Subject: Carton erector for our packing-line customers

Hello,

We sell and service packing lines for mail-order warehouses and food packers. Many of them still open, fold and tape cartons by hand. We want an automatic carton erector: it takes flat slotted cartons from a stack, opens them, closes the bottom flaps and tapes the bottom seam. We expect to sell 60 a year.

The cartons are 330 to 550 mm long, 220 to 360 mm wide and 250 to 400 mm high, closed. A flat one weighs up to 1.2 kg and is about 8 mm thick. We need 800 boxes an hour, and room for 100 flat cartons so that the loader can do other work. Sizes change a few times a shift.

Floor space is 2.8 by 2.4 m, and the boxes must leave to the loader's left. They run onto conveyors that stand 800 to 950 mm high; the conveyors' feet take up 30 mm. Customers move the machine between lines themselves, so it should weigh no more than 600 kg. The halls are full of carton dust.

On site there is 400 V three-phase from a five-pin 16 A socket (IEC 60309), and air at 6 bar. Tape is 50 mm wide on 76 mm cores, in rolls up to 400 mm across.

Guarding must follow EN ISO 13857, and opening any guard must stop the machine.

The works cost should stay under 20,000 euros. A sheet-metal and machine shop will build it. It has no budget for dies or moulds, and its laser can't cut narrow walls in thick aluminium.

Regards,
Purchasing, packing lines

The designer's answer:

**What the cartons ask of the machine**

- The largest blank is 550 + 360 = 910 mm by 400 + 360 = 760 mm.
- Open top flaps add half the width, so boxes stand 360 to 580 mm high under the machine's top.
- A hundred blanks weigh 120 kg. I size the magazine for 1,300 N.
- 800 boxes an hour leave 4.5 s each.

**Decisions**

1. **An L-shaped plan.** In one line, the 1,940 mm frame and the 1,465 mm magazine base make 3.4 m, which is too long. I set the magazine square to the outfeed.

2. **Draw the blank open against a fixed guide.** Six 50 mm suction cups pull the blank back past a curved guide, and a swinging arm squares it. A second suction head pulling from the other side would need another driven axis. At 0.5 bar of vacuum one cup holds 98 N in theory, against 12 N of carton. The surplus is for leaky board.

3. **Servo belts for the two fast carriages.** Air cylinders are cheaper, but the transfer carriage has to pause for the flaps and then follow the side belts' speed.
   - Force: 2.1 N m × 5 × 0.9 / 19.1 mm = 490 N.
   - Speed: 600 rpm × 120 mm = 1.2 m/s.
   - The widest box needs a 540 mm pick stroke. At 10 m/s² that takes 0.57 s, and a 20 kg carriage needs 200 N.

4. **Profile rails on a bed under those carriages.** The pick head hangs to one side with about 40 N m. Two end-supported 20 mm bars, 702 mm long and 110 mm apart, would each bend 1.6 mm in opposite directions. That is 1.7°, and the outer cups would drop 16 mm. Size 25 rails on a 90 × 20 mm aluminium bed avoid this: they twist 0.04°. If the upper cups jam, 1,200 N × 595 mm gives 714 N m; the two guide blocks bear 1,140 N m of pitching moment. Such a jam also yaws the carriage: the cups lie on average 518 mm to the side of the belt, so 1,200 N gives 622 N m. The blocks bear 1,140 N m that way too, but both moments together take 117% of their rating: missed. The drive's peak force must be limited, or more blocks fitted, before release. The slow pusher keeps round bars.

5. **Let the box fold its own flaps.** Only the rear short flap gets a cylinder. A fixed breaker folds the front one, and two bent rods fold the long ones as the box passes. Driving all four flaps would take three more cylinders. The 40 mm cylinder gives 754 N at 6 bar on a 61 mm lever, 46 N m at its best angle.

6. **Side belts.** Belts underneath would compete with the tape for the middle of the box. Each side belt has a 0.18 kW motor geared 20:1: 68.5 rpm on a 96 mm pitch circle gives 344 mm/s. Its 21 N m are 440 N at the belt. The shortest box has its front 61 mm past the inlet pulleys' centres when the transfer reaches its end.

7. **A taping head without a motor.** The belts have force to spare, 440 N each against springs of up to 33 N at the rollers and 25 N at the blade, so the box presses down the rollers and the knife, and springs return them. A driven head would add a motor and its controls to the cost. The knife springs up 68 mm behind the box, which leaves that much tape to wipe on. A sprung guard covers the teeth between boxes.

8. **Hand cranks with counters.** A few changes a shift don't pay for three more motors.
   - Belt gap: left- and right-hand screws move both belts equally, so the tape line stays put. Two screws, linked by a chain, keep the long beams parallel. Range 200 to 400 mm.
   - Top plate: 320 to 650 mm above the bed.
   - Magazine deck: 100 mm of lift, because the bottom flap hangs half a box width below the bed.

9. **Four jacks under the deck.** The stack's centre lies between 1,190 and 1,355 mm from the outfeed, depending on the carton's length and width. Jack rows at 1,159 and 1,345 mm keep it between them, or at worst 10 mm outside; a single row would be loaded further off-centre. The pusher has to drag 1,300 N × 0.35 = 455 N. Its worm gearmotor gives 10 N m / 19.1 mm = 520 N.

10. **A folded-sheet frame on adjustable legs.** Panels of 4 mm steel are made by laser, press brake and welding, without special dies. Leg holes 50 mm apart set the bed from 770 to 970 mm. Six of the eight legs have castors.

**How each family is made, at 60 a year**

- Frame, base, deck and belt beams: S235 sheet, 3 to 4 mm, laser-cut and folded, welded where joints are permanent. Clinch nuts and rivet nuts give threads in thin walls.
- Guards: 1.5 mm DC01, punched and folded, all but one narrow panel with 12 × 45 mm slots. They, the posts, the magazine base and the deck plates change to aluminium for weight.
- Flap folders, paddles and top plate: stainless 304, so cartons have no paint to rub off there.
- Masts, carriage plates and mounts: milled 6061. Flat blocks keep the set-ups few.
- Belt cover frame: 20 mm aluminium with walls down to 5 mm. The laser can't cut these, so the windows are milled.
- Pins and axles: turned free-cutting steel or C45, but stainless for the lever pins, which are welded to the paddles. Guide and slide rollers: turned acetal.
- Bought: servos, gearmotors, rails, jacks, screws, belts, chains, cylinders, vacuum pump, valves, switches and cabinet gear. The carriages' guides have wipers and the cabinet is IP54, against the dust.

**Hoses and leads on moving carriages**

On each of the two servo carriages, vacuum hose, air tubes and sensor lead share one 25 mm conduit, clamped at both ends. The transfer's rolls on the floor pan; the pick's arches over the boxes. The belt motors' leads hang in loops and end in plugs, so a belt unit can be taken off.

**Order of assembly**

1. Weld the frame, screw on the outfeed panel, fit the legs.
2. Fit the belt-gap screws and bars.
3. Install the transfer carriage, then the pick carriage, with their drives; add the floor pan.
4. Fit bed, flap folder and taping head, then the side belts. Tension each chain before its lid goes on.
5. Push the linked jack shaft into the magazine base before bolting the base on; its way in is then closed.
6. Add the second jack row, its chain, the deck's subframe with the pusher, the deck plates and the side guides.
7. Erect posts, column, top plate and bridge; hang the guards.
8. Mount pump, valves, stop buttons and cabinet; run cables and hoses; test the stop circuit.

For a new tape roll, raise the top plate fully and lift the head out by the notches in its flanges. A 400 mm roll then clears the bed by 9 mm. The head's arms turn on their rods without bushes, and want oil each month.

**Check against the brief**

- Carton sizes: met by the settings, 200 to 400 mm between belts and 320 to 650 mm of height. Side guides and pick cups are also moved by hand, and below 250 mm width the curved guide must be slid 100 mm away from the outfeed. Opening and folding real board is to be tested.
- 800 an hour: to be tested. Pick out and back takes 1.14 s, squaring 0.4 s, the rear flap 0.3 s, and a 550 mm box passes a point on the belts in 1.6 s. How long the carriages wait for each other is unproven.
- 100 cartons: met. There is length for 144, but 1,300 N allows 110 of the heaviest. The last 54 mm of the stack can't be fed. The pusher's margin on a full stack is thin, and is to be tested.
- Floor space: not shown with the outfeed tunnel and the light curtains. Without them it is 2,504 × 2,165 mm with guards shut, over cranks, handles and hanging cables. That leaves the curtains 296 mm beyond the deck's crank, to be compared with the distance they need. The tunnel has 370 mm from the posts, as the cable loops in front of them hang below it; may a longer one stand over the customer's conveyor?
- Outfeed to the left: met; the loader at the magazine's end faces −x, and boxes leave toward −y.
- Conveyor height: met; the nearest step is within 25 mm, and the conveyors' feet take up 30 mm.
- 600 kg: missed. My estimate is 688 kg, to be weighed. With a full stack each castor carries about 137 kg on average, so they must be ordered for more. Guards, posts, deck plates and the magazine base, about 215 kg of steel, must be aluminium. That saves two thirds, about 140 kg, and leaves 52 kg for tunnel, light curtains and any error in my estimate; the parts' stiffness has to be worked out.
- Supply: met. Motors and 24 V supply total 2.65 kW, about 5.5 A at a power factor of 0.7 before losses, against the socket's 16 A. Air is used at 6 bar.
- Tape: met for width, core and roll size: the drum takes 50 mm tape on 76 mm cores, with room for a 410 mm roll.
- Opening a guard stops the machine: to be tested. The two doors and two magazine guards have switches on two channels; the other panels are screwed on.
- EN ISO 13857: missed at the outfeed, which stays open until a tunnel is fitted; the posts have threads for one. It must come with every machine, its length worked out for the largest box's opening, and swing aside with a switch that stops the machine, because the taping head comes out that way for a new roll. Missed at the loading end too, where the pusher is within reach. Light curtains round that end must stop the pusher before a hand gets to it; their distance has to be worked out from its stopping time, and the buttons that run it back for loading must move from the deck's edges to outside them. Distances behind the slots, over the guards and under the frame are to be measured.
- 20,000 euros: not costed. Hand cranks, the motorless taping head, the fixed flap folders and tooling-free sheet parts serve it. Tunnel, light curtains and aluminium add to the cost, and the whole has to be priced before release.

**Open outfeed, pusher within reach, too heavy, pick guides overloaded in a jam**

The loading end has its own stop button, on a bracket at the magazine's near corner, 800 mm above the floor with the legs at their shortest. The other two, at the outfeed and on the operator panel, are over 2 m away, and without the third the loader could only push a magazine guard open. The pusher is within reach there, at 50 mm/s and limited to 700 N.

The model that follows doesn't yet have the tunnel, the light curtains or the aluminium parts, and it still has the pusher's buttons on the deck's edges. The first two hold up its release, as do the pick guides' overload in a jam and the missing price; the aluminium must be settled before sheet is ordered.

**Trade-offs I accept**

- The near magazine guard meets the pump after 11°, so it stops the machine but gives no access.
- The deck rises 1 mm per crank turn: 70 turns from the narrowest carton to the widest.

design.py (build123d, millimetres) builds the pieces and their assembly, and ends with product, the parts list, where each made piece names the folder of its shop programs. Its other words: bodies: what moves as one, the first standing still; joins: how the copies of a body hold; joints: a tree, each at 0 in the pose drawn; stops: copies that meet at the end of a range; loops: pins that close a linkage; couples: gears, screws, belts and cables; springs: their two ends; cables: drawn only; order: each copy with the way it comes from, and how far; show: about six seconds of the product at work; carries: the load of its use; yearly: how many are made in a year; spec: the ratings, loads, sizes and flows of such a product; drives: what moves each axis; tools: tool points with their payload. Part 1 of 6:

FILE: design.py
"""Automatic carton erector, left-hand. The magazine points to +x, boxes leave toward -y, and x = 0 is the tape line.

Each section gives a unit's sizes, its pieces, and where they go in the order of assembly. A screw stands once, in a call
of screws(); the pieces that it joins take their clearance holes and threads from there. Panels that are used once are
drawn from the machine's datum (tape line, outfeed face, floor), all others round their own origin. Screws in parts that
move, and those of the pump, are set with medium threadlocker.
"""

import functools
import math
from collections import Counter, defaultdict, namedtuple
from contextlib import contextmanager

from build123d import *


# ---------------------------------------------------------------- main sizes
LENGTH = 1940  # over the posts, along the outfeed
FRAME_X = 355  # tape line to the outside of the side panels
FRAME_LOW = 300
BED = 770  # the surface that the box runs on
PLATE = 4  # frame sheet
FRAME_TOP = BED - PLATE
BOX_WIDTH, BOX_HEIGHT = 380, 380  # as the machine is set; the height includes the open top flaps
WIDTHS, HEIGHTS = (200, 400), (320, 650)  # belt gap, and room under the top plate
CREASE_Y = 1190  # the blank's leading upright crease
STACK_X = 360  # face of the first blank

STEEL, MILD, STAINLESS, ALU, ACETAL = "mild steel S235", "steel DC01", "stainless steel 304", "aluminium 6061-T6", "acetal (POM)"
TURNING, SHAFTING, STRONG = "free-cutting steel 11SMnPb30", "steel C45", "structural steel S355"
DARK, YELLOW, GREY, BLACK, DECK_GREY = "#2e3335 paint", "#f4c400 paint", "#999fa5 paint", "#17181a paint", "#77776d paint"
ZINC, BRIGHT, PLASTIC, RUBBER = "zinc steel", "aluminium", "black plastic", "black rubber"

X, Y, Z = Vector(1, 0, 0), Vector(0, 1, 0), Vector(0, 0, 1)
HOME, CUT = Location(), Mode.SUBTRACT
PITCH = {3: 0.5, 4: 0.7, 5: 0.8, 6: 1, 8: 1.25, 10: 1.5, 12: 1.75}
FINE_PITCH = 1  # of the M12 switches
CLEAR = {3: 3.4, 4: 4.5, 5: 5.5, 6: 6.6, 8: 9, 10: 11, 12: 13.5}
TRAVEL = 100  # of a piece on its way in, unless its step says more
SINK = 2.24  # ISO 10642 head, in diameters


# ---------------------------------------------------------------- features
def polar(radius, angle, centre=(0, 0)):
    return centre[0] + radius * math.cos(math.radians(angle)), centre[1] + radius * math.sin(math.radians(angle))


def both(size, middle=0):
    return middle - size, middle + size


def across(axis, at=0):
    """The sketch plane square to an axis: (y, z) across x, (x, z) across y, (x, y) across z."""
    return {"x": Plane.YZ.offset(at), "y": Plane.XZ.offset(-at), "z": Plane.XY.offset(at)}[axis]


def pull(sketch, axis, span, mode=Mode.ADD):
    extrude(across(axis, min(span)) * sketch, abs(span[1] - span[0]), dir={"x": X, "y": Y, "z": Z}[axis], mode=mode)


def block(xs, ys, zs, mode=Mode.ADD):
    with Locations((min(xs), min(ys), min(zs))):
        Box(*(abs(b - a) for a, b in (xs, ys, zs)), align=Align.MIN, mode=mode)


def rounds(d, axis, span, centres=((0, 0),), mode=Mode.ADD):
    with BuildSketch(mode=Mode.PRIVATE) as s:
        with Locations(*centres):
            Circle(d / 2)
    pull(s.sketch, axis, span, mode)


def slot(width, a, b, axis, span, mode=Mode.ADD):
    with BuildSketch(mode=Mode.PRIVATE) as s:
        SlotCenterPoint(((a[0] + b[0]) / 2, (a[1] + b[1]) / 2), b, width)
    pull(s.sketch, axis, span, mode)


def outline(points):
    """A polygon; a third number rounds that corner."""
    with BuildSketch(mode=Mode.PRIVATE) as s:
        Polygon(*(p[:2] for p in points), align=None)
        for p in points:
            if len(p) > 2 and p[2]:
                fillet(s.vertices().sort_by_distance((*p[:2], 0))[0], p[2])
    return s.sketch


def prism(points, axis, span, mode=Mode.ADD):
    pull(outline(points), axis, span, mode)


def pad(us, vs, radius, axis, span, mode=Mode.ADD):
    prism([(us[i], vs[j], radius) for i, j in ((0, 0), (1, 0), (1, 1), (0, 1))], axis, span, mode)


def folded(path, t, axis, span, radius=None):
    """Bent sheet: path is one face through its sharp corners, and the metal lies to the left of it."""
    radius, points = radius or t, [Vector(*p) for p in path]
    lefts = [Z.cross(b - a).normalized() for a, b in zip(points, points[1:])]
    near, far = [], []
    for k, p in enumerate(points):
        before, after = lefts[max(k - 1, 0)], lefts[min(k, len(lefts) - 1)]
        q, turn = p + (before + after) * (t / (1 + before.dot(after))), before.cross(after).Z
        radii = (0, 0) if abs(turn) < 1e-6 else (radius + t, radius) if turn > 0 else (radius, radius + t)
        near.append((p.X, p.Y, radii[0]))
        far.append((q.X, q.Y, radii[1]))
    prism(near + far[::-1], axis, span)


def tube(w, h, wall, axis, span, centre=(0, 0)):
    pad(both(w / 2, centre[0]), both(h / 2, centre[1]), 1.5 * wall, axis, span)
    pad(both(w / 2 - wall, centre[0]), both(h / 2 - wall, centre[1]), wall / 2, axis, span, CUT)


def turned(profile, mode=Mode.ADD):
    """A half section (radius, z) revolved about z."""
    revolve(Plane.XZ * outline(profile), Axis.Z, mode=mode)


def ring(outside, bore, zs, edge=0.5):
    r, b, (low, high) = outside / 2, bore / 2, zs
    turned([(b, low), (r - edge, low), (r, low + edge), (r, high - edge), (r - edge, high), (b, high)])


def hexagon(flats, span, axis="z", centre=(0, 0), mode=Mode.ADD):
    prism([polar(flats / math.sqrt(3), 60 * k, centre) for k in range(6)], axis, span, mode)


def lead_in(part, d, size=0.5):
    """Chamfers the mouths of the bores of that diameter."""
    chamfer([e for e in part.edges().filter_by(GeomType.CIRCLE) if abs(2 * e.radius - d) < 1e-3], size)


# ---------------------------------------------------------------- parts list, places and screws
Hole = namedtuple("Hole", "kind at along size depth")  # kind: plain, sunk, tapped, fine (tapped through) or tight
PIECES, PLACES, HOLES = {}, defaultdict(list), defaultdict(dict)
WHERE, BODY, STEP_OF = {}, {}, {}
SHEETS, TUBES = {}, {}  # wall thickness of the pieces that take screws in a thin wall
JOINS, JOINTS, STOPS, LOOPS, COUPLES, DRIVES, SPRINGS, CABLES, ORDER = ([] for _ in range(9))
FRAMES, BENCHES, MOVING = [HOME], [ORDER], ["frame"]


def screw_holes(name):
    for h in HOLES[name].values():
        r = h.size / 2
        if h.kind == "tapped":  # thread at its major diameter, then the tap drill and its point
            core, drilled = r - PITCH[h.size] / 2, h.depth + 2 * PITCH[h.size]
            section = [(r, 0), (r, h.depth), (core, h.depth), (core, drilled), (0, drilled + 0.6 * core)]
        elif h.kind == "sunk":
            head, r = SINK * r, CLEAR[h.size] / 2
            section = [(head, 0), (r, head - r), (r, h.depth), (0, h.depth)]
        else:
            section = [(r, 0), (r, h.depth), (0, h.depth)]
        with BuildPart(mode=Mode.PRIVATE) as tool:
            turned([(0, 0), *section])
        yield Plane(h.at, z_dir=h.along) * tool.part


def title(build):
    return build.__name__.removeprefix("make_").replace("_", " ").capitalize()


def piece_of(copy):
    return copy.rpartition("-")[0]


def listed(build, entry, last=None):
    """Enters a piece in the parts list under its function's name, and adds the holes of its screws to it."""
    name = title(build)
    PIECES[name] = entry

    @functools.cache
    @functools.wraps(build)
    def piece():
        body, tools = build(), list(screw_holes(name))
        with BuildPart() as p:
            add(body)
            if tools:
                add(tools, mode=CUT)
            if last:
                last()
        return p.part

    piece.title, piece.blank = name, build
    return piece


def made(material, finish, last=None, sheet=0, hollow=0):
    def enter(build):
        if sheet or hollow:
            (SHEETS if sheet else TUBES)[title(build)] = sheet or hollow
        return listed(build, {"folder": build.__name__.removeprefix("make_"), "material": material, "finish": finish}, last)

    return enter


def bought(article, finish, grams, **more):
    return lambda build: listed(build, {"bought": article, "finish": finish, "grams": grams, **more})


def stud(d, start, end):
    return [{"male": True, "d": d, "pitch": PITCH[d], "from": list(start), "to": list(end)}]


def female(d, start, end):
    return {"male": False, "d": d, "pitch": PITCH[d], "from": numbers(start), "to": numbers(end)}


def numbers(v):
    return [round(c, 4) + 0.0 for c in v]


def point(p, frame=None):
    return numbers(((frame or FRAMES[-1]) * Pos(*p)).position)


def heading(v, frame=None):
    return numbers(Vector(*point(v, frame)) - Vector(*point((0, 0, 0), frame)))


def facing(p, way, x_dir=None):
    """The place of a piece whose own z points that way."""
    return Plane(Vector(*p), x_dir=x_dir, z_dir=way).location


@contextmanager
def within(frame=HOME, body=None):
    FRAMES.append(FRAMES[-1] * frame)
    MOVING.append(body or MOVING[-1])
    yield
    FRAMES.pop()
    MOVING.pop()


def step(names, way, after=None):
    """way: the side that it comes from, its moves from its place outward, or how it is laid in place. after: a copy that it follows at once."""
    if isinstance(way, Vector):
        how = {"from": heading(way.normalized()), "travel": round(way.length) if way.length > 2 else TRAVEL}
    else:
        how = {"in_place": way} if isinstance(way, str) else {"path": [heading(m) for m in way]}
    steps, before = STEP_OF[after] if after else (BENCHES[-1], None)
    steps.insert(steps.index(before) + 1 if after else len(steps), entry := {"put": names, **how})
    STEP_OF.update({name: (steps, entry) for name in names})


@contextmanager
def bench(name, way):
    """What is put inside is built aside, and goes in as one."""
    BENCHES.append([])
    yield
    steps = BENCHES.pop()
    BENCHES[-1].append({"group": name, "steps": steps})
    step(["@" + name], way)


def copy_of(piece, place=HOME, body=None):
    PLACES[piece].append(FRAMES[-1] * place)
    name = f"{piece}-{len(PLACES[piece])}"
    WHERE[name], BODY[name] = PLACES[piece][-1], body or MOVING[-1]
    return name


def put(piece, place=HOME, way=Z, body=None):
    step([name := copy_of(piece, place, body)], way)
    return name


def put_all(piece, places, way=Z, body=None):
    step(names := [copy_of(piece, place, body) for place in places], way)
    return names


def put_unit(parts, place=HOME, way=Z):
    """The parts of one bought unit, as (piece, body)."""
    step(names := [copy_of(piece, place, body) for piece, body in parts], way)
    return names


def join(kind, first, *others):
    JOINS.extend([first, other, kind] for other in others)


def hole(copy, kind, at, along, size, depth):
    own = WHERE[copy].inverse() * FRAMES[-1]
    at, along = point(at, own), heading(along, own)
    holes, key = HOLES[piece_of(copy)], (*(round(c, 1) + 0.0 for c in at + along), kind)
    if key not in holes or holes[key].depth < depth:
        holes[key] = Hole(kind, tuple(at), tuple(along), size, depth)


STANDARDS = {"Cap screw": "ISO4762", "Button screw": "ISO7380", "Countersunk screw": "ISO10642", "Hexagon bolt": "ISO4017", "Set screw": "ISO4026",
             "Nut": "ISO4032", "Washer": "ISO7089", "Clinch stud": "STUD", "Clinch nut": "CLINCH"}
CAP, BUTTON, SUNK, HEX, GRUB = list(STANDARDS)[:5]
WASHER = {5: (5.3, 10, 1), 6: (6.4, 12, 1.6), 8: (8.4, 16, 1.6), 10: (10.5, 20, 2), 12: (13, 24, 2.5)}


def standard(kind, d, length=None):
    size = f"M{d}x{length}" if length else f"M{d}"
    PIECES.setdefault(f"{kind} {size}", {"bought": f"{STANDARDS[kind]} {size}"})
    return f"{kind} {size}"


CLINCH = {4: (5.4, 7.9, 2), 5: (6.4, 8.7, 2), 6: (8.7, 11, 4), 8: (10.5, 12.7, 5.5)}  # shank, body, height
RIVET_NUT = {4: (6, 10.5), 5: (7, 12), 6: (9, 14)}  # body, length
LENGTHS = (6, 8, 10, 12, 16, 20, 25, 30, 35, 40, 45, 50, 55, 60, 65)
TO_SUIT = None  # a screw in a thin wall is the shortest that passes through its nut


def wall_nuts(wall, points, way, d, nut_way=None):
    """Clinch nuts behind a sheet, or rivet nuts in a tube. Gives how far behind the face their thread ends."""
    if piece_of(wall) in SHEETS:
        t, (size, _, height) = SHEETS[piece_of(wall)], CLINCH[d]
        piece, places, side, reach, kind = standard("Clinch nut", d), [facing(p - way * t, -way) for p in points], nut_way or -way * 4, t + height, "press"
    else:
        t, (size, reach) = TUBES[piece_of(wall)], RIVET_NUT[d]
        piece, places, side, kind = f"Rivet nut M{d}", [facing(p, way) for p in points], way * (reach + 2), "crimp"
        PIECES[piece] = {"bought": f"blind rivet nut M{d}, steel, flush head", "finish": ZINC, "grams": {4: 1.2, 5: 1.7, 6: 3.5}[d], "threads": [female(d, (0, 0, 1.2 * d - reach), (0, 0, -reach))]}
    if d == 8:
        PIECES[piece] = {"bought": "self-clinching nut M8, hardened steel", "finish": ZINC, "grams": 4, "threads": [female(d, (0, 0, height), (0, 0, -2.9))]}
    step(nuts := [copy_of(piece, place, BODY[wall]) for place in places], side, wall)
    join(kind, wall, *nuts)
    for p in points:
        hole(wall, "plain", p, -way, size, t)
    return reach


def screws(kind, d, length, points, way, grip, through, into=None, washer=False, body=None, nut_way=None):
    """points lie on the face of the tapped copy (or of the nut, without one); the heads stand grip further along way."""
    points, body = [Vector(*p) for p in points], body or BODY[into or through[0]]
    seat, thin = grip + (WASHER[d][2] if washer else 0), length is TO_SUIT
    if thin:
        reach = wall_nuts(into, points, way.normalized(), d, nut_way)
        length = next(n for n in LENGTHS if n >= seat + reach - 0.5)
    travel, way = max(way.length, length + 3), way.normalized()
    if washer:
        put_all(standard("Washer", d), [facing(p + way * grip, way) for p in points], way * 5, body)
    names = put_all(standard(kind, d, length), [facing(p + way * seat, way) for p in points], way * travel, body)
    for p in points:
        for k, copy in enumerate(through):
            sunk = kind == SUNK and k == 0
            hole(copy, "sunk" if sunk else "plain", p + way * grip, -way, d if sunk else CLEAR[d], grip)
        if into and not thin:
            hole(into, "tapped", p, -way, d, math.ceil(length - seat + 1.5 * PITCH[d]))
    if not into:
        put_all(standard("Nut", d), [facing(p, -way) for p in points], -way * (length - seat + 3), body)
    return names


def set_screw(hub, centre, way, shaft, outside, d=5, length=8):
    """Its tip bears on a shaft of that diameter."""
    centre = Vector(*centre)
    hole(hub, "tapped", centre + way * (outside / 2), -way, d, (outside - shaft) / 2 + 1)
    return put(standard(GRUB, d, length), facing(centre + way * (shaft / 2 + length), way), way * (outside / 2), BODY[hub])


def joint(name, kind, on, at, axis, span=None, **more):
    """Each joint moves the body of its own name."""
    JOINTS.append({"name": name, "type": kind, "on": on, "moves": name, "at": point(at), "axis": heading(axis), **({"range": list(span)} if span else {}), **more})


def stop(name, at, first, second):
    STOPS.append({"joint": name, "at": at, "between": [first, second]})


def couple(follows, drive, first, second, **more):
    COUPLES.append({"follows": follows, "drive": drive, "between": [first, second], **more})


def drive(name, parts, rated, peak, speed):
    DRIVES.append({"joint": name, "by": list(parts), "rated": rated, "peak": peak, "speed": speed, "brake": False})


# ---------------------------------------------------------------- standard parts
def make_standard(name):
    kind, size = name.rsplit(" M", 1)
    d, length = (*map(int, size.split("x")), 0)[:2]
    r, key = d / 2, {3: 2.5, 4: 3, 5: 4, 6: 5, 8: 6, 10: 8, 12: 10}[d]
    flats = {3: 5.5, 4: 7, 5: 8, 6: 10, 8: 13, 10: 16, 12: 18}[d]
    shank = [(0, -length), (r - 0.6, -length), (r, 0.6 - length)]
    with BuildPart() as p:
        if kind == CAP:
            head = {3: 5.5, 4: 7, 5: 8.5, 6: 10, 8: 13, 10: 16}[d] / 2
            turned([*shank, (r, 0), (head, 0), (head, 0.9 * d), (head - 0.1 * d, d), (0, d)])
            hexagon(key, (0.45 * d, d), mode=CUT)
        elif kind == BUTTON:
            head, high = {4: 7.6, 5: 9.5, 6: 10.5, 8: 14, 10: 17.5}[d] / 2, 0.55 * d
            turned([*shank, (r, 0), (head, 0), (head, 0.15 * high), (0.8 * head, 0.65 * high), (0.45 * head, high), (0, high)])
            hexagon(0.6 * d, (0.3 * high, high), mode=CUT)
        elif kind == SUNK:
            turned([*shank, (r, r - SINK * r), (SINK * r, 0), (0, 0)])
            hexagon(0.6 * d, (-0.35 * d, 0), mode=CUT)
        elif kind == HEX:
            turned([*shank, (r, 0), (0, 0)])
            hexagon(flats, (0, {6: 4, 8: 5.3, 10: 6.4}[d]))
        elif kind == GRUB:
            turned([*shank, (r, 0), (0, 0)])
            hexagon(r, (-r, 0), mode=CUT)
        elif kind == "Nut":
            hexagon(flats, (0, high := {4: 3.2, 5: 4.7, 6: 5.2, 8: 6.8, 10: 8.4}[d]))
            rounds(d, "z", (0, high), mode=CUT)
        elif kind == "Clinch stud":
            rounds(d, "z", (0, length))
        elif kind == "Clinch nut":  # the knurl and the undercut that the sheet flows into are left out
            neck, outside, high = CLINCH[d]
            low = -0.9 if d < 8 else -2.9
            turned([(r, low), (neck / 2, low), (neck / 2, 0), (outside / 2, 0), (outside / 2, high), (r, high)])
        elif kind == "Rivet nut":  # its bulge behind the wall is left out
            outside, long = RIVET_NUT[d]
            turned([(r + 0.2, 0), (outside / 2, 0), (outside / 2, -long), (r, -long), (r, 1.2 * d - long), (r + 0.2, 1.2 * d - long)])
        else:
            bore, outside, thick = WASHER[d]
            rounds(outside, "z", (0, thick))
            rounds(bore, "z", (0, thick), mode=CUT)
    return p.part


SHAFT, BAR = 12, 20  # all hand and cross shafts; all guide bars
BUFFER, BUSHING, BUSHING_SEAT = 17, (32, 80), 32.04  # the bushings are set with retaining compound


def guide_bar(length):
    with BuildPart() as p:
        ring(BAR, 0, (0, length), 1)
    return p.part


def shaft(length):
    with BuildPart() as p:
        rounds(SHAFT, "z", (0, length))
    return p.part


KEYS = {12: (4, 2.5), 14: (5, 3)}  # DIN 6885: the key's side, and its depth in the shaft


def key(d, span):
    side, sunk = KEYS[d]
    block((d / 2 - sunk, d / 2 - sunk + side), both(side / 2), span)


def over_key(d):
    """The diameter on which a set screw meets the key's back."""
    side, sunk = KEYS[d]
    return d + 2 * (side - sunk)


def keyed_bore(d, span):
    side, sunk = KEYS[d]
    rounds(d, "z", span, mode=CUT)
    block((0, d / 2 - sunk + side + 0.3), both(side / 2 + 0.01), span, CUT)


def sleeve(collar, stand, journal, length, bore):
    """A fixed pin that a screw clamps: a collar, then the journal."""
    with BuildPart() as p:
        r, top = journal / 2, stand + length
        turned([(bore / 2, 0), (collar / 2 - 0.4, 0), (collar / 2, 0.4), (collar / 2, stand), (r, stand), (r, top - 0.4), (r - 0.4, top), (bore / 2, top)])
    return p.part


def spacer(outside, bore, length):
    with BuildPart() as p:
        ring(outside, bore, (0, length), 0.4)
    return p.part


def tube_cap(w, h, wall):
    with BuildPart() as p:
        pad(both(w / 2), both(h / 2), 1.5 * wall, "z", (0, 4))
        pad(both(w / 2 - wall + 0.04), both(h / 2 - wall + 0.04), wall, "z", (-12, 0))
        pad(both(w / 2 - wall - 2), both(h / 2 - wall - 2), 1, "z", (-12, 0), CUT)
    return p.part


def oval_flange(width, pitch, ear, span):
    prism([(pitch / 2, -ear / 2), (pitch / 2, ear / 2), (width / 6, 0.47 * width), (-width / 6, 0.47 * width), (-pitch / 2, ear / 2), (-pitch / 2, -ear / 2), (-width / 6, -0.47 * width), (width / 6, -0.47 * width)], "z", span)
    rounds(ear, "z", span, [(x, 0) for x in both(pitch / 2)])
    rounds(width, "z", span)


def belt_loop(radius, thick, centres, zs):
    slot(2 * (radius + thick), (0, 0), (centres, 0), "z", zs)
    slot(2 * radius, (0, 0), (centres, 0), "z", zs, CUT)


CHAIN_PITCH, CHAIN_PIN, CHAIN_WIDTH = 9.525, 3.3, 13.5  # ISO 606, 06B-1: the width is over the pins


def chain_centres(links, teeth):
    return round((links - teeth) / 2 * CHAIN_PITCH, 1)


def chain(tip, centres):
    """Roller chain 06B, fed in open and closed by its connecting link round two like sprockets, its teeth at z = 0 to 5."""
    with BuildPart() as p:
        belt_loop(tip - 4, 8, centres, (-3, 8))
        belt_loop(tip - 4, CHAIN_PIN, centres, both(CHAIN_WIDTH / 2, 2.5))
        slot(2 * tip, (0, 0), (centres, 0), "z", (-0.4, 5.4), CUT)
    return p.part


def toothed(tip, teeth, gap, zs):
    rounds(2 * tip, "z", zs)
    rounds(gap, "z", zs, [polar(tip - gap / 6, 360 * (k + 0.5) / teeth) for k in range(teeth)], CUT)


@bought(f"rubber buffer ring 20 x 36 x {BUFFER}", RUBBER, 20, material="rubber")
def make_buffer():
    return spacer(36, BAR - 0.6, BUFFER)


@bought("linear ball bushing LM20LUU with wipers", "steel", 180)
def make_ball_bushing():
    return spacer(BUSHING[0], BAR + 0.04, BUSHING[1])


FLANGE_BOLTS, FLANGE_EAR, INSERT_LENGTH = 56, 6, 22
FLANGE_BEARING = "two-bolt flange bearing, 12 mm bore"


@bought(FLANGE_BEARING, ZINC, 90)
def make_bearing_flange():
    with BuildPart() as p:
        oval_flange(44, FLANGE_BOLTS, 16, (0, FLANGE_EAR))
        ring(38, 0, (0, 14), 2)
        rounds(24.1, "z", (0, 14), mode=CUT)
    return p.part


@bought(FLANGE_BEARING, "blackened steel", 40)
def make_bearing_insert():
    return spacer(24, SHAFT, INSERT_LENGTH)


def thread_bearing(fixed, turning, way=Z):
    housing, insert = put_unit([("Bearing flange", fixed), ("Bearing insert", turning)], way=way)
    set_screw(insert, (0, 0, INSERT_LENGTH - 4), Y, SHAFT, 24, 5, 6)
    return housing


def bolt_bearing(housing, wall):
    screws(BUTTON, 6, TO_SUIT, [(x, 0, 0) for x in both(FLANGE_BOLTS / 2)], Z, FLANGE_EAR, [housing], wall)


def flange_bearing(at, way, x_dir, wall, on_shaft):
    with within(facing(at, way, x_dir)):
        bolt_bearing(thread_bearing(BODY[wall], BODY[on_shaft]), wall)


SPROCKET_TIP, SPROCKET_LENGTH, SPROCKET_TEETH_AT = 25, 29.6, 16


@bought("sprocket 06B, 15 teeth, 12 mm bore", "blackened steel", 170)
def make_sprocket():
    with BuildPart() as p:
        ring(30, 0, (0, SPROCKET_LENGTH))
        toothed(SPROCKET_TIP, 15, 6.4, (SPROCKET_TEETH_AT, SPROCKET_TEETH_AT + 5))
        rounds(SHAFT, "z", (0, SPROCKET_LENGTH), mode=CUT)
    return p.part


# Counter and crank: the shaft is z, and the window lies toward +y.
COUNTER, COUNTER_BASE, COUNTER_TOP, COUNTER_SCREWS = "position counter, 12 mm hollow shaft", 8, 38, 29
TORQUE_PIN = (0, 30)
CRANK, CRANK_AT, CRANK_RADIUS, CRANK_SHAFT = "crank handle 80 with folding grip", 46, 80, 62
CRANK_ARM = (19, 26)


@bought("mounting plate for a position counter", PLASTIC, 60)
def make_counter_base():
    with BuildPart() as p:
        pad(both(24), (-22, 48), 4, "z", (0, COUNTER_BASE))
        slot(14, (-COUNTER_SCREWS, 0), (COUNTER_SCREWS, 0), "z", (0, 5))
        rounds(20.1, "z", (0, COUNTER_BASE), mode=CUT)
        rounds(6, "z", (0, COUNTER_BASE), [TORQUE_PIN], CUT)
    return p.part


@bought(COUNTER, "#e8501e plastic", 90)
def make_counter():
    with BuildPart() as p:
        prism([(-23, -22, 16), (23, -22, 16), (23, 47, 5), (-23, 47, 5)], "z", (COUNTER_BASE, COUNTER_TOP))
        fillet(p.edges().group_by(Axis.Z)[-1], 3)
        pad(both(16), (26, 38), 1.5, "z", (COUNTER_TOP - 1.5, COUNTER_TOP), CUT)
        rounds(20.1, "z", (COUNTER_BASE, COUNTER_TOP), mode=CUT)
        rounds(6, "z", (COUNTER_BASE - 8, COUNTER_BASE), [TORQUE_PIN])
    return p.part


@bought(COUNTER, "steel", 60)
def make_counter_hub():
    return spacer(20, SHAFT, CRANK_AT)


@bought(CRANK, ZINC, 130)
def make_crank():
    with BuildPart() as p:
        ring(26, 0, (0, CRANK_ARM[1]), 1.5)
        slot(16, (0, 0), (CRANK_RADIUS, 0), "z", CRANK_ARM)
        rounds(22, "z", CRANK_ARM, [(CRANK_RADIUS, 0)])
        rounds(SHAFT, "z", (0, CRANK_SHAFT - CRANK_AT), mode=CUT)
    return p.part


@bought(CRANK, PLASTIC, 30)
def make_crank_grip():
    with BuildPart() as p:
        section = outline([(0, 0), (7, 0), (7, 10), (12, 28, 10), (10, 46, 5), (0, 46)])
        revolve(Pos(CRANK_RADIUS, 0, CRANK_ARM[1]) * Plane.XZ.location * section, Axis((CRANK_RADIUS, 0, 0), Z))
    return p.part


def hand_crank(at, way, x_dir, angle, wall, on_shaft, nut_way=None):
    with within(facing(at, way, x_dir)):
        base = put("Counter base", body=BODY[wall])
        screws(CAP, 5, TO_SUIT, [(x, 0, 0) for x in both(COUNTER_SCREWS)], Z, 5, [base], wall, nut_way=nut_way)
        counter, hub = put_unit([("Counter", BODY[wall]), ("Counter hub", BODY[on_shaft])])
        set_screw(hub, (0, 0, (COUNTER_TOP + CRANK_AT) / 2), -Y, SHAFT, 20, 4, 4)
        join("press", base, counter)  # its torque pin only sticks in the plate, and the hub holds it on
        with within(Pos(0, 0, CRANK_AT) * Rot(0, 0, angle)):
            crank, _ = put_unit([("Crank", BODY[on_shaft]), ("Crank grip", BODY[on_shaft])])
            set_screw(crank, (0, 0, 7), -X, SHAFT, 26)


LEAD, SCREW_D, NUT_D, NUT_BOLTS, NUT_FLANGE = 4, 20, 30, 42, 8


def lead_nut():
    """Bronze flange nut Tr20x4: the flange lies on z = 0, the body below it."""
    with BuildPart() as p:
        oval_flange(32, NUT_BOLTS, 11, (0, NUT_FLANGE))
        ring(NUT_D - 0.05, 0, (-36, 1))
        rounds(SCREW_D + 0.1, "z", (-36, NUT_FLANGE), mode=CUT)
    return p.part


def lead_screw(thread, journal):
    with BuildPart() as p:
        r, j = SCREW_D / 2, SHAFT / 2
        turned([(0, -thread), (r - 2, -thread), (r, 2 - thread), (r, 0), (j, 0), (j, journal - 0.5), (j - 0.5, journal), (0, journal)])
    return p.part


# ================================================================ main frame
FRAME_Y = (2, LENGTH - 2)
INNER_X, INNER_Y = FRAME_X - PLATE, (FRAME_Y[0] + PLATE, FRAME_Y[1] - PLATE)
FLANGE, BEND = 40, 2 * PLATE
THROAT_Y, THROAT_Z = (750, 1876), 488  # where the blanks come in
SLEEVE, SLEEVE_LOW = (50, 90), 205
LEG, LEG_Z, LEG_STEP, LEG_BOLTS = (40, 80), (137, 485), 50, (225, 275)  # six holes give 200 mm of height
LEG_STRIP = (8, 25)
CASTOR_HEIGHT, WHEEL, CASTOR_TRAIL = 125, 100, 36
CROSS_Y, CROSS_Z = 1134, (310, 410)
CABLE_PORT, PORT_D = (1255, 560), 72  # into the cabinet
PUMP_HOSE, PUMP_LEAD, AIR_PORT, PORT_HOLE = (480, 605), (125, 385), (680, 520), 34
PLUGS = {"left": (-180, 580), "right": (117, 582), "spare": (260, 427), "panel": (-130, 515)}
SIZE_3A, SIZE_16B = ((22, 22), (0, 30)), ((82, 35), (103, 32))  # industrial connectors: the panel's cut-out, and the screws' pitches


def side_panel(side):
    with BuildPart() as p:
        x, lip = side * FRAME_X, side * (FRAME_X - FLANGE)
        path = [(lip, FRAME_LOW), (x, FRAME_LOW), (x, FRAME_TOP), (lip, FRAME_TOP)]
        folded(path[::side], PLATE, "y", INNER_Y)
        for ys in ((0, 155), (LENGTH - 100, LENGTH)):  # room for the sleeves and a beam foot
            for z in (FRAME_LOW, FRAME_TOP):
                block((x, lip), ys, both(BEND + 1, z), CUT)
        if side > 0:
            pad(THROAT_Y, (THROAT_Z, FRAME_TOP + 20), 10, "x", (lip, x), CUT)
            rounds(24, "x", (x, lip), [PUMP_HOSE, PUMP_LEAD], CUT)  # vacuum hose, pump cable
        else:
            rounds(PORT_D, "x", (x, lip), [CABLE_PORT], CUT)
            rounds(PORT_HOLE, "x", (x, lip), [AIR_PORT], CUT)  # air tubes
    return p.part


@made(STEEL, DARK, sheet=PLATE)
def make_front_panel():
    return side_panel(1)


@made(STEEL, DARK, sheet=PLATE)
def make_rear_panel():
    return side_panel(-1)


def end_panel(y, inward):
    with BuildPart() as p:
        block(both(FRAME_X), (y, y + inward * PLATE), (FRAME_LOW + BEND + 1, FRAME_TOP))
        folded([(y, FRAME_LOW + 20), (y, FRAME_LOW), (y + inward * FLANGE, FRAME_LOW)][::inward], PLATE, "x", both(295))
    return p.part


@made(STEEL, DARK)
def make_outfeed_panel():
    with BuildPart() as p:
        add(end_panel(FRAME_Y[0], 1))
        for name, (x, z) in PLUGS.items():
            w, h = (SIZE_16B if name == "panel" else SIZE_3A)[0]
            pad(both(w / 2, x), both(h / 2, z), 2, "y", (0, 10), CUT)
        rounds(20, "y", (0, 10), [(110, 457)], CUT)
        rounds(38, "y", (0, 10), [(264, 516)], CUT)
    return p.part


@made(STEEL, DARK)
def make_end_panel():
    return end_panel(FRAME_Y[1], -1)


@made(STEEL, DARK)
def make_cross_member():
    with BuildPart() as p:
        folded([(CROSS_Y - 32, CROSS_Z[0]), (CROSS_Y, CROSS_Z[0]), (CROSS_Y, CROSS_Z[1]), (CROSS_Y - 32, CROSS_Z[1])], PLATE, "x", both(INNER_X))
    return p.part


def leg_sleeve(top):
    with BuildPart() as p:
        tube(*SLEEVE, PLATE, "z", (SLEEVE_LOW, top))
    return p.part


@made(STEEL, DARK, hollow=PLATE)
def make_corner_sleeve():
    return leg_sleeve(FRAME_TOP - 6)


@made(STEEL, ZINC)
def make_leg():
    with BuildPart() as p:
        tube(*LEG, PLATE, "z", LEG_Z)
    return p.part


@made(STEEL, ZINC)
def make_leg_strip():  # welded inside the leg, it carries the threads
    with BuildPart() as p:
        wall = PLATE - LEG[0] / 2
        block((wall, wall + LEG_STRIP[0]), both(LEG_STRIP[1] / 2), (SLEEVE_LOW, LEG_Z[1]))
    return p.part


@made(STEEL, ZINC)
def make_leg_plate():
    with BuildPart() as p:
        pad(both(LEG[0] / 2), both(LEG[1] / 2), 6, "z", (CASTOR_HEIGHT, LEG_Z[0]))
    return p.part


SCALE_FACE = LEG[0] / 2


@bought("self-adhesive height scale 200 mm, engraved", "#c9ced2 plastic", 3)
def make_leg_scale():
    with BuildPart() as p:
        block((SCALE_FACE, SCALE_FACE + 0.6), both(9), (LEG_Z[0] + 2, LEG_Z[0] + 210))
        for k in range(21):
            block((SCALE_FACE + 0.4, SCALE_FACE + 0.6), (-9, 5 if k % 5 == 0 else -1), both(0.4, LEG_Z[0] + 6 + 10 * k), CUT)
    return p.part


@bought("self-adhesive rating plate 150 x 45, aluminium", BRIGHT, 15)
def make_rating_plate():
    with BuildPart() as p:
        pad(both(75), both(22.5), 3, "z", (0, 0.8))
    return p.part


CASTOR = "swivel castor 100 mm, polyamide wheel, brake, M12 stem"


@bought(CASTOR, ZINC, 520, threads=stud(12, (0, 0, CASTOR_HEIGHT), (0, 0, CASTOR_HEIGHT + 18)))
def make_castor_fork():
    with BuildPart() as p:
        top, axle = CASTOR_HEIGHT, (CASTOR_TRAIL, WHEEL / 2)
        turned([(0, top - 18), (33, top - 18), (33, top - 9, 3), (28, top - 7), (28, top, 3), (6, top), (6, top + 18), (0, top + 18)])
        for y in both(21.5):
            prism([(-26, top - 16), (-22, 88, 20), (CASTOR_TRAIL - 8, 36, 10), (CASTOR_TRAIL + 16, 42, 10), (CASTOR_TRAIL + 6, top - 16)], "y", both(1.5, y))
        block((-24, CASTOR_TRAIL + 6), both(23), (top - 19, top - 16))
        prism([(30, top - 16), (78, top - 16), (100, top - 8), (101, top - 11), (79, top - 19), (30, top - 19)], "y", both(17))  # brake pedal
        rounds(12, "y", both(23), [axle])
        for ys in ((-28, -23), (23, 28)):
            hexagon(13, ys, "y", axle)
    return p.part


@bought(CASTOR, "#e9e4d4 plastic", 170)
def make_castor_wheel():
    with BuildPart() as p:
        r = WHEEL / 2
        half = [(6.1, 19), (15, 19), (17, 9), (r - 12, 9), (r - 10, 18), (r, 18, 5)]
        revolve(Pos(CASTOR_TRAIL, 0, r) * outline(half + [(q[0], -q[1], *q[2:]) for q in half[::-1]]), Axis((CASTOR_TRAIL, 0, r), Y))
    return p.part


def fit_leg(sleeve_copy, swivel, scale=False):
    """The two screws draw the leg against the sleeve's inner wall. Leg and castor stand as set and braked, without joints"""
    with within(WHERE[sleeve_copy]):
        with bench("leg in " + sleeve_copy, -Z), within(Pos(-1, 0, 0)):
            leg, strip, plate = put("Leg"), put("Leg strip", way=Z * 300), put("Leg plate", way=-Z)
            join("weld", leg, strip, plate)
            hole(plate, "tapped", (0, 0, CASTOR_HEIGHT), Z, 12, 14)
            if scale:
                join("glue", leg, put("Leg scale", way=X))
            if swivel is not None:
                put_unit([("Castor fork", None), ("Castor wheel", None)], Rot(0, 0, swivel), -Z)
        wall = 2 * PLATE - SLEEVE[0] / 2
        screws(HEX, 8, 16, [(wall, 0, z) for z in LEG_BOLTS], -X, 2 * PLATE, [sleeve_copy], strip)
        for z in (LEG_BOLTS[0] + k * LEG_STEP for k in range(6)):
            hole(leg, "plain", (wall - PLATE, 0, z), X, CLEAR[8], PLATE)
            hole(strip, "tapped", (wall, 0, z), X, 8, 10)


SLEEVE_X = INNER_X - SLEEVE[0] / 2
SLEEVE_Y = (INNER_Y[0] + SLEEVE[1] / 2, INNER_Y[1] - SLEEVE[1] / 2)
REAR = put("Rear panel")
rear_sleeves = put_all("Corner sleeve", [Pos(-SLEEVE_X, y, 0) * Rot(0, 0, 180) for y in SLEEVE_Y], X)
CROSS, END = put("Cross member", way=X), put("End panel", way=Y)
FRONT = put("Front panel", way=X)
front_sleeves = put_all("Corner sleeve", [Pos(SLEEVE_X, y, 0) for y in SLEEVE_Y], -Z)
join("weld", REAR, *rear_sleeves, CROSS, END)  # MIG fillets
join("weld", FRONT, *front_sleeves, CROSS, END)
OUTFEED = put("Outfeed panel", way=-Y)
for corner, side in ((rear_sleeves[0], -1), (front_sleeves[0], 1)):
    screws(BUTTON, 6, TO_SUIT, [(x, INNER_Y[0], z) for x in both(13, side * SLEEVE_X) for z in (620, 743)], -Y, PLATE, [OUTFEED], corner)
    screws(BUTTON, 4, 8, [(side * SLEEVE_X, INNER_Y[0], 335)], -Y, PLATE, [OUTFEED], corner)  # the leg lies close behind this one
for corner, swivel in zip(rear_sleeves + front_sleeves, (130, 30, 225, 200)):
    fit_leg(corner, swivel, scale=True)
join("glue", END, put("Rating plate", facing((-265, FRAME_Y[1], 362), Y, X), Y))

# ================================================================ belt gap: two left- and right-hand screws, linked by a chain
BELT_R, PULLEY_R = 50, 46
BEAM_X = BOX_WIDTH / 2 + BELT_R
GAP_RANGE = ((WIDTHS[0] - BOX_WIDTH) / 2, (WIDTHS[1] - BOX_WIDTH) / 2)
GAP_LINKS = 122
GAP_Y, GAP_SCREW_Z, GAP_BAR_DROP = (208, 208 + chain_centres(GAP_LINKS, 15)), 700, 60
GAP_THREAD, GAP_END = 595, INNER_X - WASHER[SHAFT][2] - 0.1 - SPROCKET_LENGTH
FOOT, NECK, NECK_BACK, BEAM_LOW = 40, 30, 78, BED + 6
GAP_SCREWS = ("lead screw Tr20x4, left and right hand, with two flange nuts, long journal", "lead screw Tr20x4, left and right hand, with two flange nuts")
SIDES = {"right": 1, "left": -1}  # as seen from the outfeed


@made(ALU, BRIGHT)
def make_beam_foot():
    with BuildPart() as p:
        neck, top = both(NECK / 2, -NECK_BACK), BEAM_LOW - GAP_SCREW_Z
        prism([(-24, -GAP_BAR_DROP - 24, 6), (24, -GAP_BAR_DROP - 24, 6), (24, 30, 6), (neck[1], 30, 12), (neck[1], top), (neck[0], top), (neck[0], 6, 12), (-24, -30, 12)], "x", both(FOOT / 2))
        rounds(NUT_D, "x", both(FOOT / 2), mode=CUT)
        rounds(BUSHING_SEAT, "x", both(FOOT / 2), [(0, -GAP_BAR_DROP)], CUT)
        lead_in(p, BUSHING_SEAT)
    return p.part


@bought(GAP_SCREWS[0], "steel", 1400)
def make_gap_screw():
    return lead_screw(GAP_THREAD, FRAME_X + CRANK_SHAFT - GAP_END)


@bought(GAP_SCREWS[1], "steel", 1350)
def make_linked_screw():
    return lead_screw(GAP_THREAD, FRAME_X + INSERT_LENGTH + 1 - GAP_END)


@bought(GAP_SCREWS[0], "bronze", 190)
def make_gap_nut():
    return lead_nut()


@bought(GAP_SCREWS[1], "bronze", 190)
def make_linked_nut():
    return lead_nut()


@bought("hardened shaft 20 h6 x 706, one end tapped M10", "chrome", 1730)
def make_gap_bar():
    return guide_bar(2 * FRAME_X - PLATE)


@bought(f"roller chain 06B, {GAP_LINKS} links with connecting link", "blackened steel", 470)
def make_gap_chain():
    return chain(SPROCKET_TIP, GAP_Y[1] - GAP_Y[0])


FEET, gap_parts = defaultdict(list), []
for y, rod_name, nut_name, turning in zip(GAP_Y, ("Gap screw", "Linked screw"), ("Gap nut", "Linked nut"), ("gap crank", "linked screw")):
    back = CRANK_SHAFT + PLATE + 0.5 if turning == "gap crank" else 33  # draws the journal out of the front panel
    with within(Pos(0, y, GAP_SCREW_Z)):
        with bench(turning + " with feet", [-X * back, -Z * 32, Y * (1000 - y), X * 60, Z * 500]):
            rod = copy_of(rod_name, facing((GAP_END, 0, 0), X), turning)
            nuts = [copy_of(nut_name, facing((s * (BEAM_X - FOOT / 2), 0, 0), -X * s, Z), name + " beam") for name, s in SIDES.items()]
            step([rod, *nuts], Z)
            for (name, s), nut in zip(SIDES.items(), nuts):
                foot = put("Beam foot", Pos(s * BEAM_X, 0, 0), X * s, name + " beam")
                screws(CAP, 5, 16, [(s * (BEAM_X - FOOT / 2), 0, z) for z in both(NUT_BOLTS / 2)], -X * s, NUT_FLANGE, [nut], foot)
                join("glue", foot, put("Ball bushing", facing((s * BEAM_X - BUSHING[1] / 2, 0, -GAP_BAR_DROP), X), X * s, name + " beam"))
                FEET[name].append(foot)
            sprocket = put("Sprocket", facing((GAP_END, 0, 0), X, Z), X, turning)
            set_screw(sprocket, (GAP_END + 8, 0, 0), Z, SHAFT, 30)
            put(standard("Washer", SHAFT), facing((GAP_END + SPROCKET_LENGTH, 0, 0), X), X, turning)  # takes the thrust
        hole(FRONT, "plain", (FRAME_X, 0, 0), -X, SHAFT + 4, PLATE)
        bar = put("Gap bar", facing((-FRAME_X, 0, -GAP_BAR_DROP), X), -X)
        hole(REAR, "plain", (-FRAME_X, 0, -GAP_BAR_DROP), X, BAR + 0.3, PLATE)
        screws(BUTTON, 10, 20, [(INNER_X, 0, -GAP_BAR_DROP)], X, PLATE, [FRONT], bar)
        joint(turning, "hinge", "frame", (0, 0, 0), X)
        if turning == "gap crank":
            hand_crank((FRAME_X, 0, 0), X, Y, 10, FRONT, rod)
        else:
            flange_bearing((FRAME_X, 0, 0), X, Y + Z, FRONT, rod)
        gap_parts.append((rod, nuts, sprocket))
gap_chain = put("Gap chain", facing((GAP_END + SPROCKET_TEETH_AT, GAP_Y[0], GAP_SCREW_Z), X, Y), "wound")
couple("linked screw", "gap crank", gap_parts[1][2], gap_parts[0][2], belt=gap_chain)
for (name, s), nut in zip(SIDES.items(), gap_parts[0][1]):
    joint(name + " beam", "slide", "frame", (s * BEAM_X, GAP_Y[0], GAP_SCREW_Z - GAP_BAR_DROP), X * s, GAP_RANGE, holds_by=[nut, gap_parts[0][0]])
couple("gap crank", "right beam", gap_parts[0][0], gap_parts[0][1][0], ratio=-360 / LEAD, unit=True)
couple("left beam", "gap crank", gap_parts[0][1][1], gap_parts[0][0], ratio=-LEAD / 360, unit=True)

# ================================================================ carriage axes
# Pick, transfer and pusher share their belt drives. In an axis' own frame the carriage runs along x, and the pulleys lie at z = 0.
# The slow pusher runs on two round bars; the servo carriages, with their tall masts, on two profile rails on a bed.
BAR_PITCH, UNIT, UNIT_SCREWS = 110, (96, 54, 42), (70, 40)
CARRIAGE_Z = (UNIT[2] / 2, UNIT[2] / 2 + 12)
TRACK_PITCH, TRACK_HOLES, TRACK_SEAT, TRACK_GAP = 66, 60, 13, 5  # between the rails; of their screws; under a screw's head; to a wall
TRACK = [(11.5, 0), (11.5, 6), (8.5, 9), (8.5, 12), (11.5, 15), (11.5, 20), (9.5, 22)]  # half the section of an HGR25
RUNNER, RUNNER_SCREWS, RUNNER_Z = (104.6, 48), (50, 35), (5.5, 40)  # HGH25HA
TRACK_Z, AXIS_BED, SERVO_PLATE = CARRIAGE_Z[0] - RUNNER_Z[1], (90, 20), 18
SERVO_PLATE_TOP, BED_SCREW_Z, BUMPER_Z, DOWEL = CARRIAGE_Z[0] + SERVO_PLATE, TRACK_Z - AXIS_BED[1] / 2, 32, (6, 30)
DIAMOND_HEAD, DIAMOND_LAND, DIAMOND_WAIST = (5.95, 12), 1, 5  # the diamond pin's head, the width of its lands, and over its flanks' ridges
DIAMOND_SHANK, DIAMOND_TIGHT = (4, 12), 0.02  # p6 in H7
DRIVE_Y, DRIVE_R, DRIVE_BELT, DRIVE_TEETH, DRIVE_PITCH = -115, 18.5, (25, 2.5), 24, 5  # HTD 5M
MOUNT_Y, MOUNT_REACH, MOUNT_SCREWS, GEARBOX_PILOT, GEARBOX_PCD = (-152, -140), 31, 28, 40, 52
GEARBOX_SHAFT, GEARBOX_KEY, GEARBOX_SINK = (14, 35), 25, (9, 5.5)  # a size 60 gearbox; its screws' heads are sunk, so that the belt clamp passes
GEARBOX_SCREWS = [polar(GEARBOX_PCD / 2, 45 + 90 * k) for k in range(4)]
BELT_CLAMP, BELT_CLAMP_BAR, BELT_CLAMP_SCREWS, BELT_CLAMP_NOSE = (30, 6), (20, 45), 17, 3  # long and thick; the bar across it; the chamfer under its ends
BELT_GROOVE, BELT_GROOVES = (3.2, 2.2), [DRIVE_PITCH * (k - 2.5) for k in range(6)]  # wide and deep
SERVO_CLAMPS, PUSHER_CLAMPS = (0,), (0, 33)  # one on an endless belt, one for each end of an open belt
END_ROOM = BUFFER + UNIT[0] / 2
SERVO = "servo motor 400 V 0.65 kW 2.1 Nm 3000 rpm with encoder and planetary gearbox 5:1, output bearings for 1 kN radial at mid-shaft"
IDLER = "toothed idler HTD 5M, 24 teeth, on two ball bearings with M10 stud"
HOME_Z = 23  # the pusher's switches look at its plate's edge
HOME_AT = (38, 28)  # from the pulley's axis: a servo carriage's belt lug passes its home switch, and can't strike it


@bought("linear bearing unit SC20LUU, two ball bushings with wipers", BRIGHT, 690)
def make_bearing_unit():
    with BuildPart() as p:
        w, h = UNIT[1] / 2, UNIT[2] / 2
        prism([(-w, h), (-w, -h + 9), (-w + 9, -h), (w - 9, -h), (w, -h + 9), (w, h)], "x", both(UNIT[0] / 2))
        rounds(BAR + 0.04, "x", both(UNIT[0] / 2), mode=CUT)
    return p.part


def track_section(play=0):
    half = [(y + play, z + play * (z > 20)) for y, z in TRACK]
    return half + [(-y, z) for y, z in half[::-1]]


def track(walls):
    with BuildPart() as p:
        prism(track_section(), "x", both((walls[1] - walls[0]) / 2 - TRACK_GAP))
    return p.part


def axis_bed(walls):
    with BuildPart() as p:
        block(both((walls[1] - walls[0]) / 2), both(AXIS_BED[0] / 2), (-AXIS_BED[1], 0))
    return p.part


@bought("guide block HGH25HA, light preload, with wipers", "steel", 690)
def make_guide_block():  # two of them bear 1,140 Nm of pitching moment; a jam at the peak force gives 700
    with BuildPart() as p:
        block(both(39.3), both(RUNNER[1] / 2), RUNNER_Z)
        block(both(RUNNER[0] / 2), both(RUNNER[1] / 2 - 0.5), (RUNNER_Z[0], RUNNER_Z[1] - 1))
        prism(track_section(0.03), "x", both(RUNNER[0] / 2), CUT)
    return p.part


@bought(f"rubber buffer 20 x {BUFFER} with M6 insert", RUBBER, 12)
def make_bumper():
    with BuildPart() as p:
        turned([(0, 0), (10, 0), (10, BUFFER, 2), (0, BUFFER)])
    return p.part


@bought(f"ISO2338 {DOWEL[0]}x{DOWEL[1]}", "steel", 7)
def make_dowel():
    with BuildPart() as p:
        ring(DOWEL[0], 0, (0, DOWEL[1]), 0.6)
    return p.part


@bought(f"diamond locating pin with shoulder, hardened, head {DIAMOND_HEAD[0]} x {DIAMOND_HEAD[1]}, shank {DIAMOND_SHANK[0]} p6 x {DIAMOND_SHANK[1]}", "steel", 3)
def make_diamond_pin():  # its shoulder is z = 0 and its lands lie on y; in a 6 H7 hole it gives 0.12 either way along x
    with BuildPart() as p:
        r, low, head, top = (DIAMOND_SHANK[0] + DIAMOND_TIGHT) / 2, -DIAMOND_SHANK[1], DIAMOND_HEAD[0] / 2, DIAMOND_HEAD[1]
        turned([(0, low), (r - 0.4, low), (r, low + 1), (r, 0), (head, 0), (head, top - 2), (head - 0.6, top), (0, top)])
        relief = [(DIAMOND_WAIST / 2, 0), (DIAMOND_LAND / 2, head), (head + 1, head), (head + 1, -head), (DIAMOND_LAND / 2, -head)]
        for s in (1, -1):
            prism([(s * x, y) for x, y in relief], "z", (0, top), CUT)
    return p.part


def timing_pulley():
    with BuildPart() as p:
        toothed(DRIVE_R, DRIVE_TEETH, 2.8, both(13.5))
        for zs in ((-15, -13.5), (13.5, 15)):
            rounds(41, "z", zs)
    return p.part


def keyed_pulley(bore):
    with BuildPart() as p:
        add(timing_pulley())
        ring(30, 0, (14, 27))
        keyed_bore(bore, (-15, 27))
    return p.part


@bought("toothed pulley HTD 5M, 24 teeth, 25 wide, 12 mm bore with keyway", BRIGHT, 90)
def make_drive_pulley():
    return keyed_pulley(SHAFT)

@bought("toothed pulley HTD 5M, 24 teeth, 25 wide, 14 mm bore with keyway", BRIGHT, 85)
def make_servo_pulley():
    return keyed_pulley(GEARBOX_SHAFT[0])


@bought(IDLER, BRIGHT, 80)
def make_idler():
    with BuildPart() as p:
        add(timing_pulley())
        rounds(SHAFT + 0.06, "z", both(15), mode=CUT)
    return p.part


STUD_FROM = DRIVE_Y - MOUNT_Y[1]


@bought(IDLER, ZINC, 90, threads=stud(10, (0, 0, STUD_FROM), (0, 0, STUD_FROM + 28)))
def make_idler_stud():
    with BuildPart() as p:
        turned([(0, -18), (9, -18), (9, -15.2), (6, -15.2), (6, 15.2), (10, 15.2), (10, STUD_FROM), (5, STUD_FROM), (5, STUD_FROM + 28), (0, STUD_FROM + 28)])
    return p.part


def mount():
    with BuildPart() as p:
        block((-MOUNT_REACH, HOME_AT[0] + 12), MOUNT_Y, both(40))
    return p.part


@made(ALU, BRIGHT)
def make_motor_mount():
    with BuildPart() as p:
        add(mount())
        rounds(GEARBOX_PILOT, "y", MOUNT_Y, mode=CUT)
        lead_in(p, GEARBOX_PILOT)
        rounds(GEARBOX_SINK[0], "y", (MOUNT_Y[1] - GEARBOX_SINK[1], MOUNT_Y[1]), GEARBOX_SCREWS, CUT)
    return p.part


@made(ALU, BRIGHT)
def make_idler_mount():  # the slot tensions the belt
    with BuildPart() as p:
        add(mount())
        slot(10.5, (-4, 0), (8, 0), "y", MOUNT_Y, CUT)
    return p.part


def clamp_teeth():
    (wide, deep), (length, thick), ys = BELT_GROOVE, BELT_CLAMP, both(BELT_CLAMP_BAR[1] / 2)
    for x in BELT_GROOVES:
        slot(wide, (x, DRIVE_R - deep + wide / 2), (x, DRIVE_R + wide), "y", ys, CUT)
    for s in (1, -1):
        end, low = s * length / 2, DRIVE_R - thick
        prism([(end, low), (end, low + BELT_CLAMP_NOSE), (end - s * BELT_CLAMP_NOSE, low)], "y", ys, CUT)


@made(STEEL, ZINC, last=clamp_teeth)
def make_belt_clamp():  # takes six teeth of an HTD 5M belt; its ends go between a pulley's flanges when the buffers give
    with BuildPart() as p:
        (a, b), (u, v) = (BELT_CLAMP[0] / 2, DRIVE_BELT[0] / 2), (size / 2 for size in BELT_CLAMP_BAR)
        half = [(u, -v, 2), (u, -b, 2), (a, -b), (a, b), (u, b, 2), (u, v, 2)]
        prism(half + [(-q[0], *q[1:]) for q in half[::-1]], "z", (DRIVE_R - BELT_CLAMP[1], DRIVE_R))
    return p.part


@bought(SERVO, BLACK, 3100)
def make_servo_motor():  # z = 0 is the gearbox's face
    with BuildPart() as p:
        rounds(GEARBOX_PILOT - 0.05, "z", (0, 3))
        ring(60, 0, (-45, 0), 1)
        pad(both(30), both(30), 5, "z", (-62, -45))
        prism([(s * a, t * b) for s, t, a, b in ((1, 1, 30, 22), (1, 1, 22, 30), (-1, 1, 22, 30), (-1, 1, 30, 22), (-1, -1, 30, 22), (-1, -1, 22, 30), (1, -1, 22, 30), (1, -1, 30, 22))], "z", (-152, -62))
        pad(both(28), both(28), 8, "z", (-180, -152))
        rounds(18, "y", (-42, -20), [(0, -138), (0, -166)])  # power and encoder sockets
        rounds(GEARBOX_SHAFT[0] + 0.1, "z", (-25, 3), mode=CUT)
    return p.part


@bought(SERVO, "steel", 70)
def make_servo_shaft():
    with BuildPart() as p:
        d, end = GEARBOX_SHAFT
        ring(d, 0, (-25, end))
        key(d, (end - 2.5 - GEARBOX_KEY, end - 2.5))
    return p.part


def drive_belt(centres):
    with BuildPart() as p:
        belt_loop(DRIVE_R, DRIVE_BELT[1], centres, both(DRIVE_BELT[0] / 2))
    return p.part


def carriage_plate(half, reach, top, clamps=SERVO_CLAMPS):
    """reach: how far it stands out on the side away from the belt. Its lug covers the belt clamps."""
    with BuildPart() as p:
        u, v, tip = UNIT[0] / 2, half, DRIVE_Y - BELT_CLAMP_BAR[1] / 2
        first, last = clamps[0] - BELT_CLAMP[0] / 2, clamps[-1] + BELT_CLAMP[0] / 2
        shoulder = [(last, -v, 8), (u, -v, 5)] if last < u else []
        prism([(-u, reach, 5), (-u, -v, 5), (first, -v, 8), (first, tip, 4), (last, tip, 4), *shoulder, (u, reach, 5)], "z", (CARRIAGE_Z[0], top))
    return p.part


SERVO_HALF, PUSHER_HALF = (TRACK_PITCH + RUNNER[1]) / 2, (BAR_PITCH + UNIT[1]) / 2
SWITCH_IN, SWITCH_OUT, SWITCH_NUT = PLATE + BUFFER - 3, 27, 6  # in a wall it is set by its nuts to 3 mm from the pusher at the buffer
SWITCH_THREAD = [{"male": True, "d": 12, "pitch": FINE_PITCH, "from": [0, 0, 0], "to": [0, 0, -SWITCH_IN]}]


def barrel_switch():
    with BuildPart() as p:
        rounds(12, "z", (-SWITCH_IN, 11))
        hexagon(17, (0, 4))
        turned([(0, 11), (7, 11), (7, 21), (4, SWITCH_OUT), (0, SWITCH_OUT)])
    return p.part


@bought("inductive switch M12x1, 24 V PNP, 4 mm on all metals, with plug", "chrome", 30, threads=SWITCH_THREAD)
def make_proximity_switch():
    return barrel_switch()


@bought("ISO4035 M12x1", "chrome", 8)
def make_switch_nut():
    with BuildPart() as p:
        hexagon(18, (0, SWITCH_NUT))
        rounds(12, "z", (0, SWITCH_NUT), mode=CUT)
    return p.part


def proximity_switch(wall, at, way, nut_way=Z, piece="Proximity switch"):
    hole(wall, "plain", at, -way, 12.5, PLATE)
    put("Switch nut", facing(Vector(*at) - way * PLATE, -way), nut_way, BODY[wall])
    return put(piece, facing(at, way), way, BODY[wall])


def home_switch(holder, x, z):
    """It is screwed into a pulley's mount until its face is flush, and locked by the nut."""
    hole(holder, "fine", (x, MOUNT_Y[0], z), Y, 12, MOUNT_Y[1] - MOUNT_Y[0])
    put("Switch nut", facing((x, MOUNT_Y[0], z), -Y, X), -Y * 10)
    return put("Proximity switch", facing((x, MOUNT_Y[0] - SWITCH_NUT, z), -Y, X), -Y * (SWITCH_IN + 3))


def carriage(name, bar, plate, walls, centre):
    """Bars, buffers, bearing units and plate, on the bench."""
    ys = both(BAR_PITCH / 2)
    plate = put(plate, Pos(centre, 0, 0), body=name)
    for unit, y in zip(put_all("Bearing unit", [Pos(centre, y, 0) for y in ys], -Z, name), ys):
        screws(SUNK, 6, 20, [(centre + u, y + v, CARRIAGE_Z[0]) for u in both(UNIT_SCREWS[0] / 2) for v in both(UNIT_SCREWS[1] / 2)], Z, 12, [plate], unit)
    bars = put_all(bar, [facing((walls[0], y, 0), X) for y in ys], X)
    span = (walls[0] + END_ROOM - centre, walls[1] - END_ROOM - centre)
    for wall, inward, end in zip(walls, (X, -X), span):
        buffers = put_all("Buffer", [facing((wall, y, 0), inward) for y in ys], -inward)
        for on_bar, buffer in zip(bars, buffers):
            join("press", on_bar, buffer)
        stop(name, end, unit, buffers[1])
    joint(name, "slide", MOVING[-1], (centre, 0, 0), X, span)
    return plate, bars


def bar_screws(bars, walls, wall_copies):
    for x, out, wall in zip(walls, (-X, X), wall_copies):
        for bar, y in zip(bars, both(BAR_PITCH / 2)):
            screws(BUTTON, 10, 20, [(x, y, 0)], out * 50, PLATE, [wall], bar)


def servo_carriage(name, centre):
    """The plate on its two guide blocks."""
    plate, ys = put(name.capitalize() + " plate", Pos(centre, 0, 0), body=name), both(TRACK_PITCH / 2)
    for runner, y in zip(put_all("Guide block", [Pos(centre, y, TRACK_Z) for y in ys], -Z, name), ys):
        screws(SUNK, 6, 25, [(centre + u, y + v, CARRIAGE_Z[0]) for u in both(RUNNER_SCREWS[0] / 2) for v in both(RUNNER_SCREWS[1] / 2)], Z, SERVO_PLATE, [plate], runner)
    return plate


def stand_mast(piece, plate, foot, screws_at, dowels_at, place=HOME):
    """Both pins are tight in the plate. The dowel places the mast; the diamond pin, its lands across the line between them, sets it square."""
    first, second = (Vector(*foot) + Vector(*at) for at in dowels_at)
    join("press", plate, put("Dowel", Pos(first - Z * SERVO_PLATE)), put("Diamond pin", facing(second, Z, second - first)))
    mast = put(piece, place)
    for at, seat in ((first, DOWEL[0]), (second, DIAMOND_SHANK[0])):
        hole(plate, "tight", at, -Z, seat, SERVO_PLATE)
        hole(mast, "tight", at, Z, DOWEL[0], DOWEL[1] - SERVO_PLATE + 4)
    screws(CAP, 8, 35, [Vector(*foot) + Vector(*at) for at in screws_at], -Z, SERVO_PLATE, [plate], mast)
    return mast


def guideway(name, walls):
    """The bed with its rails, pushed into the carriage's blocks from one end."""
    length, ys = walls[1] - walls[0], both(TRACK_PITCH / 2)
    count = (length - 50) // TRACK_HOLES + 1
    xs = [TRACK_HOLES * (k - (count - 1) / 2) for k in range(count)]
    with within(Pos(sum(walls) / 2, 0, TRACK_Z)), bench(name + " guideway", X * length):
        bed = put(name.capitalize() + " bed")
        for rail, y in zip(put_all(name.capitalize() + " rail", [Pos(0, y, 0) for y in ys]), ys):
            screws(CAP, 6, 25, [(x, y, 0) for x in xs], Z, TRACK_SEAT, [rail], bed)
            for x in xs:
                hole(rail, "plain", (x, y, TRACK_SEAT), Z, 11, 10)
    return bed
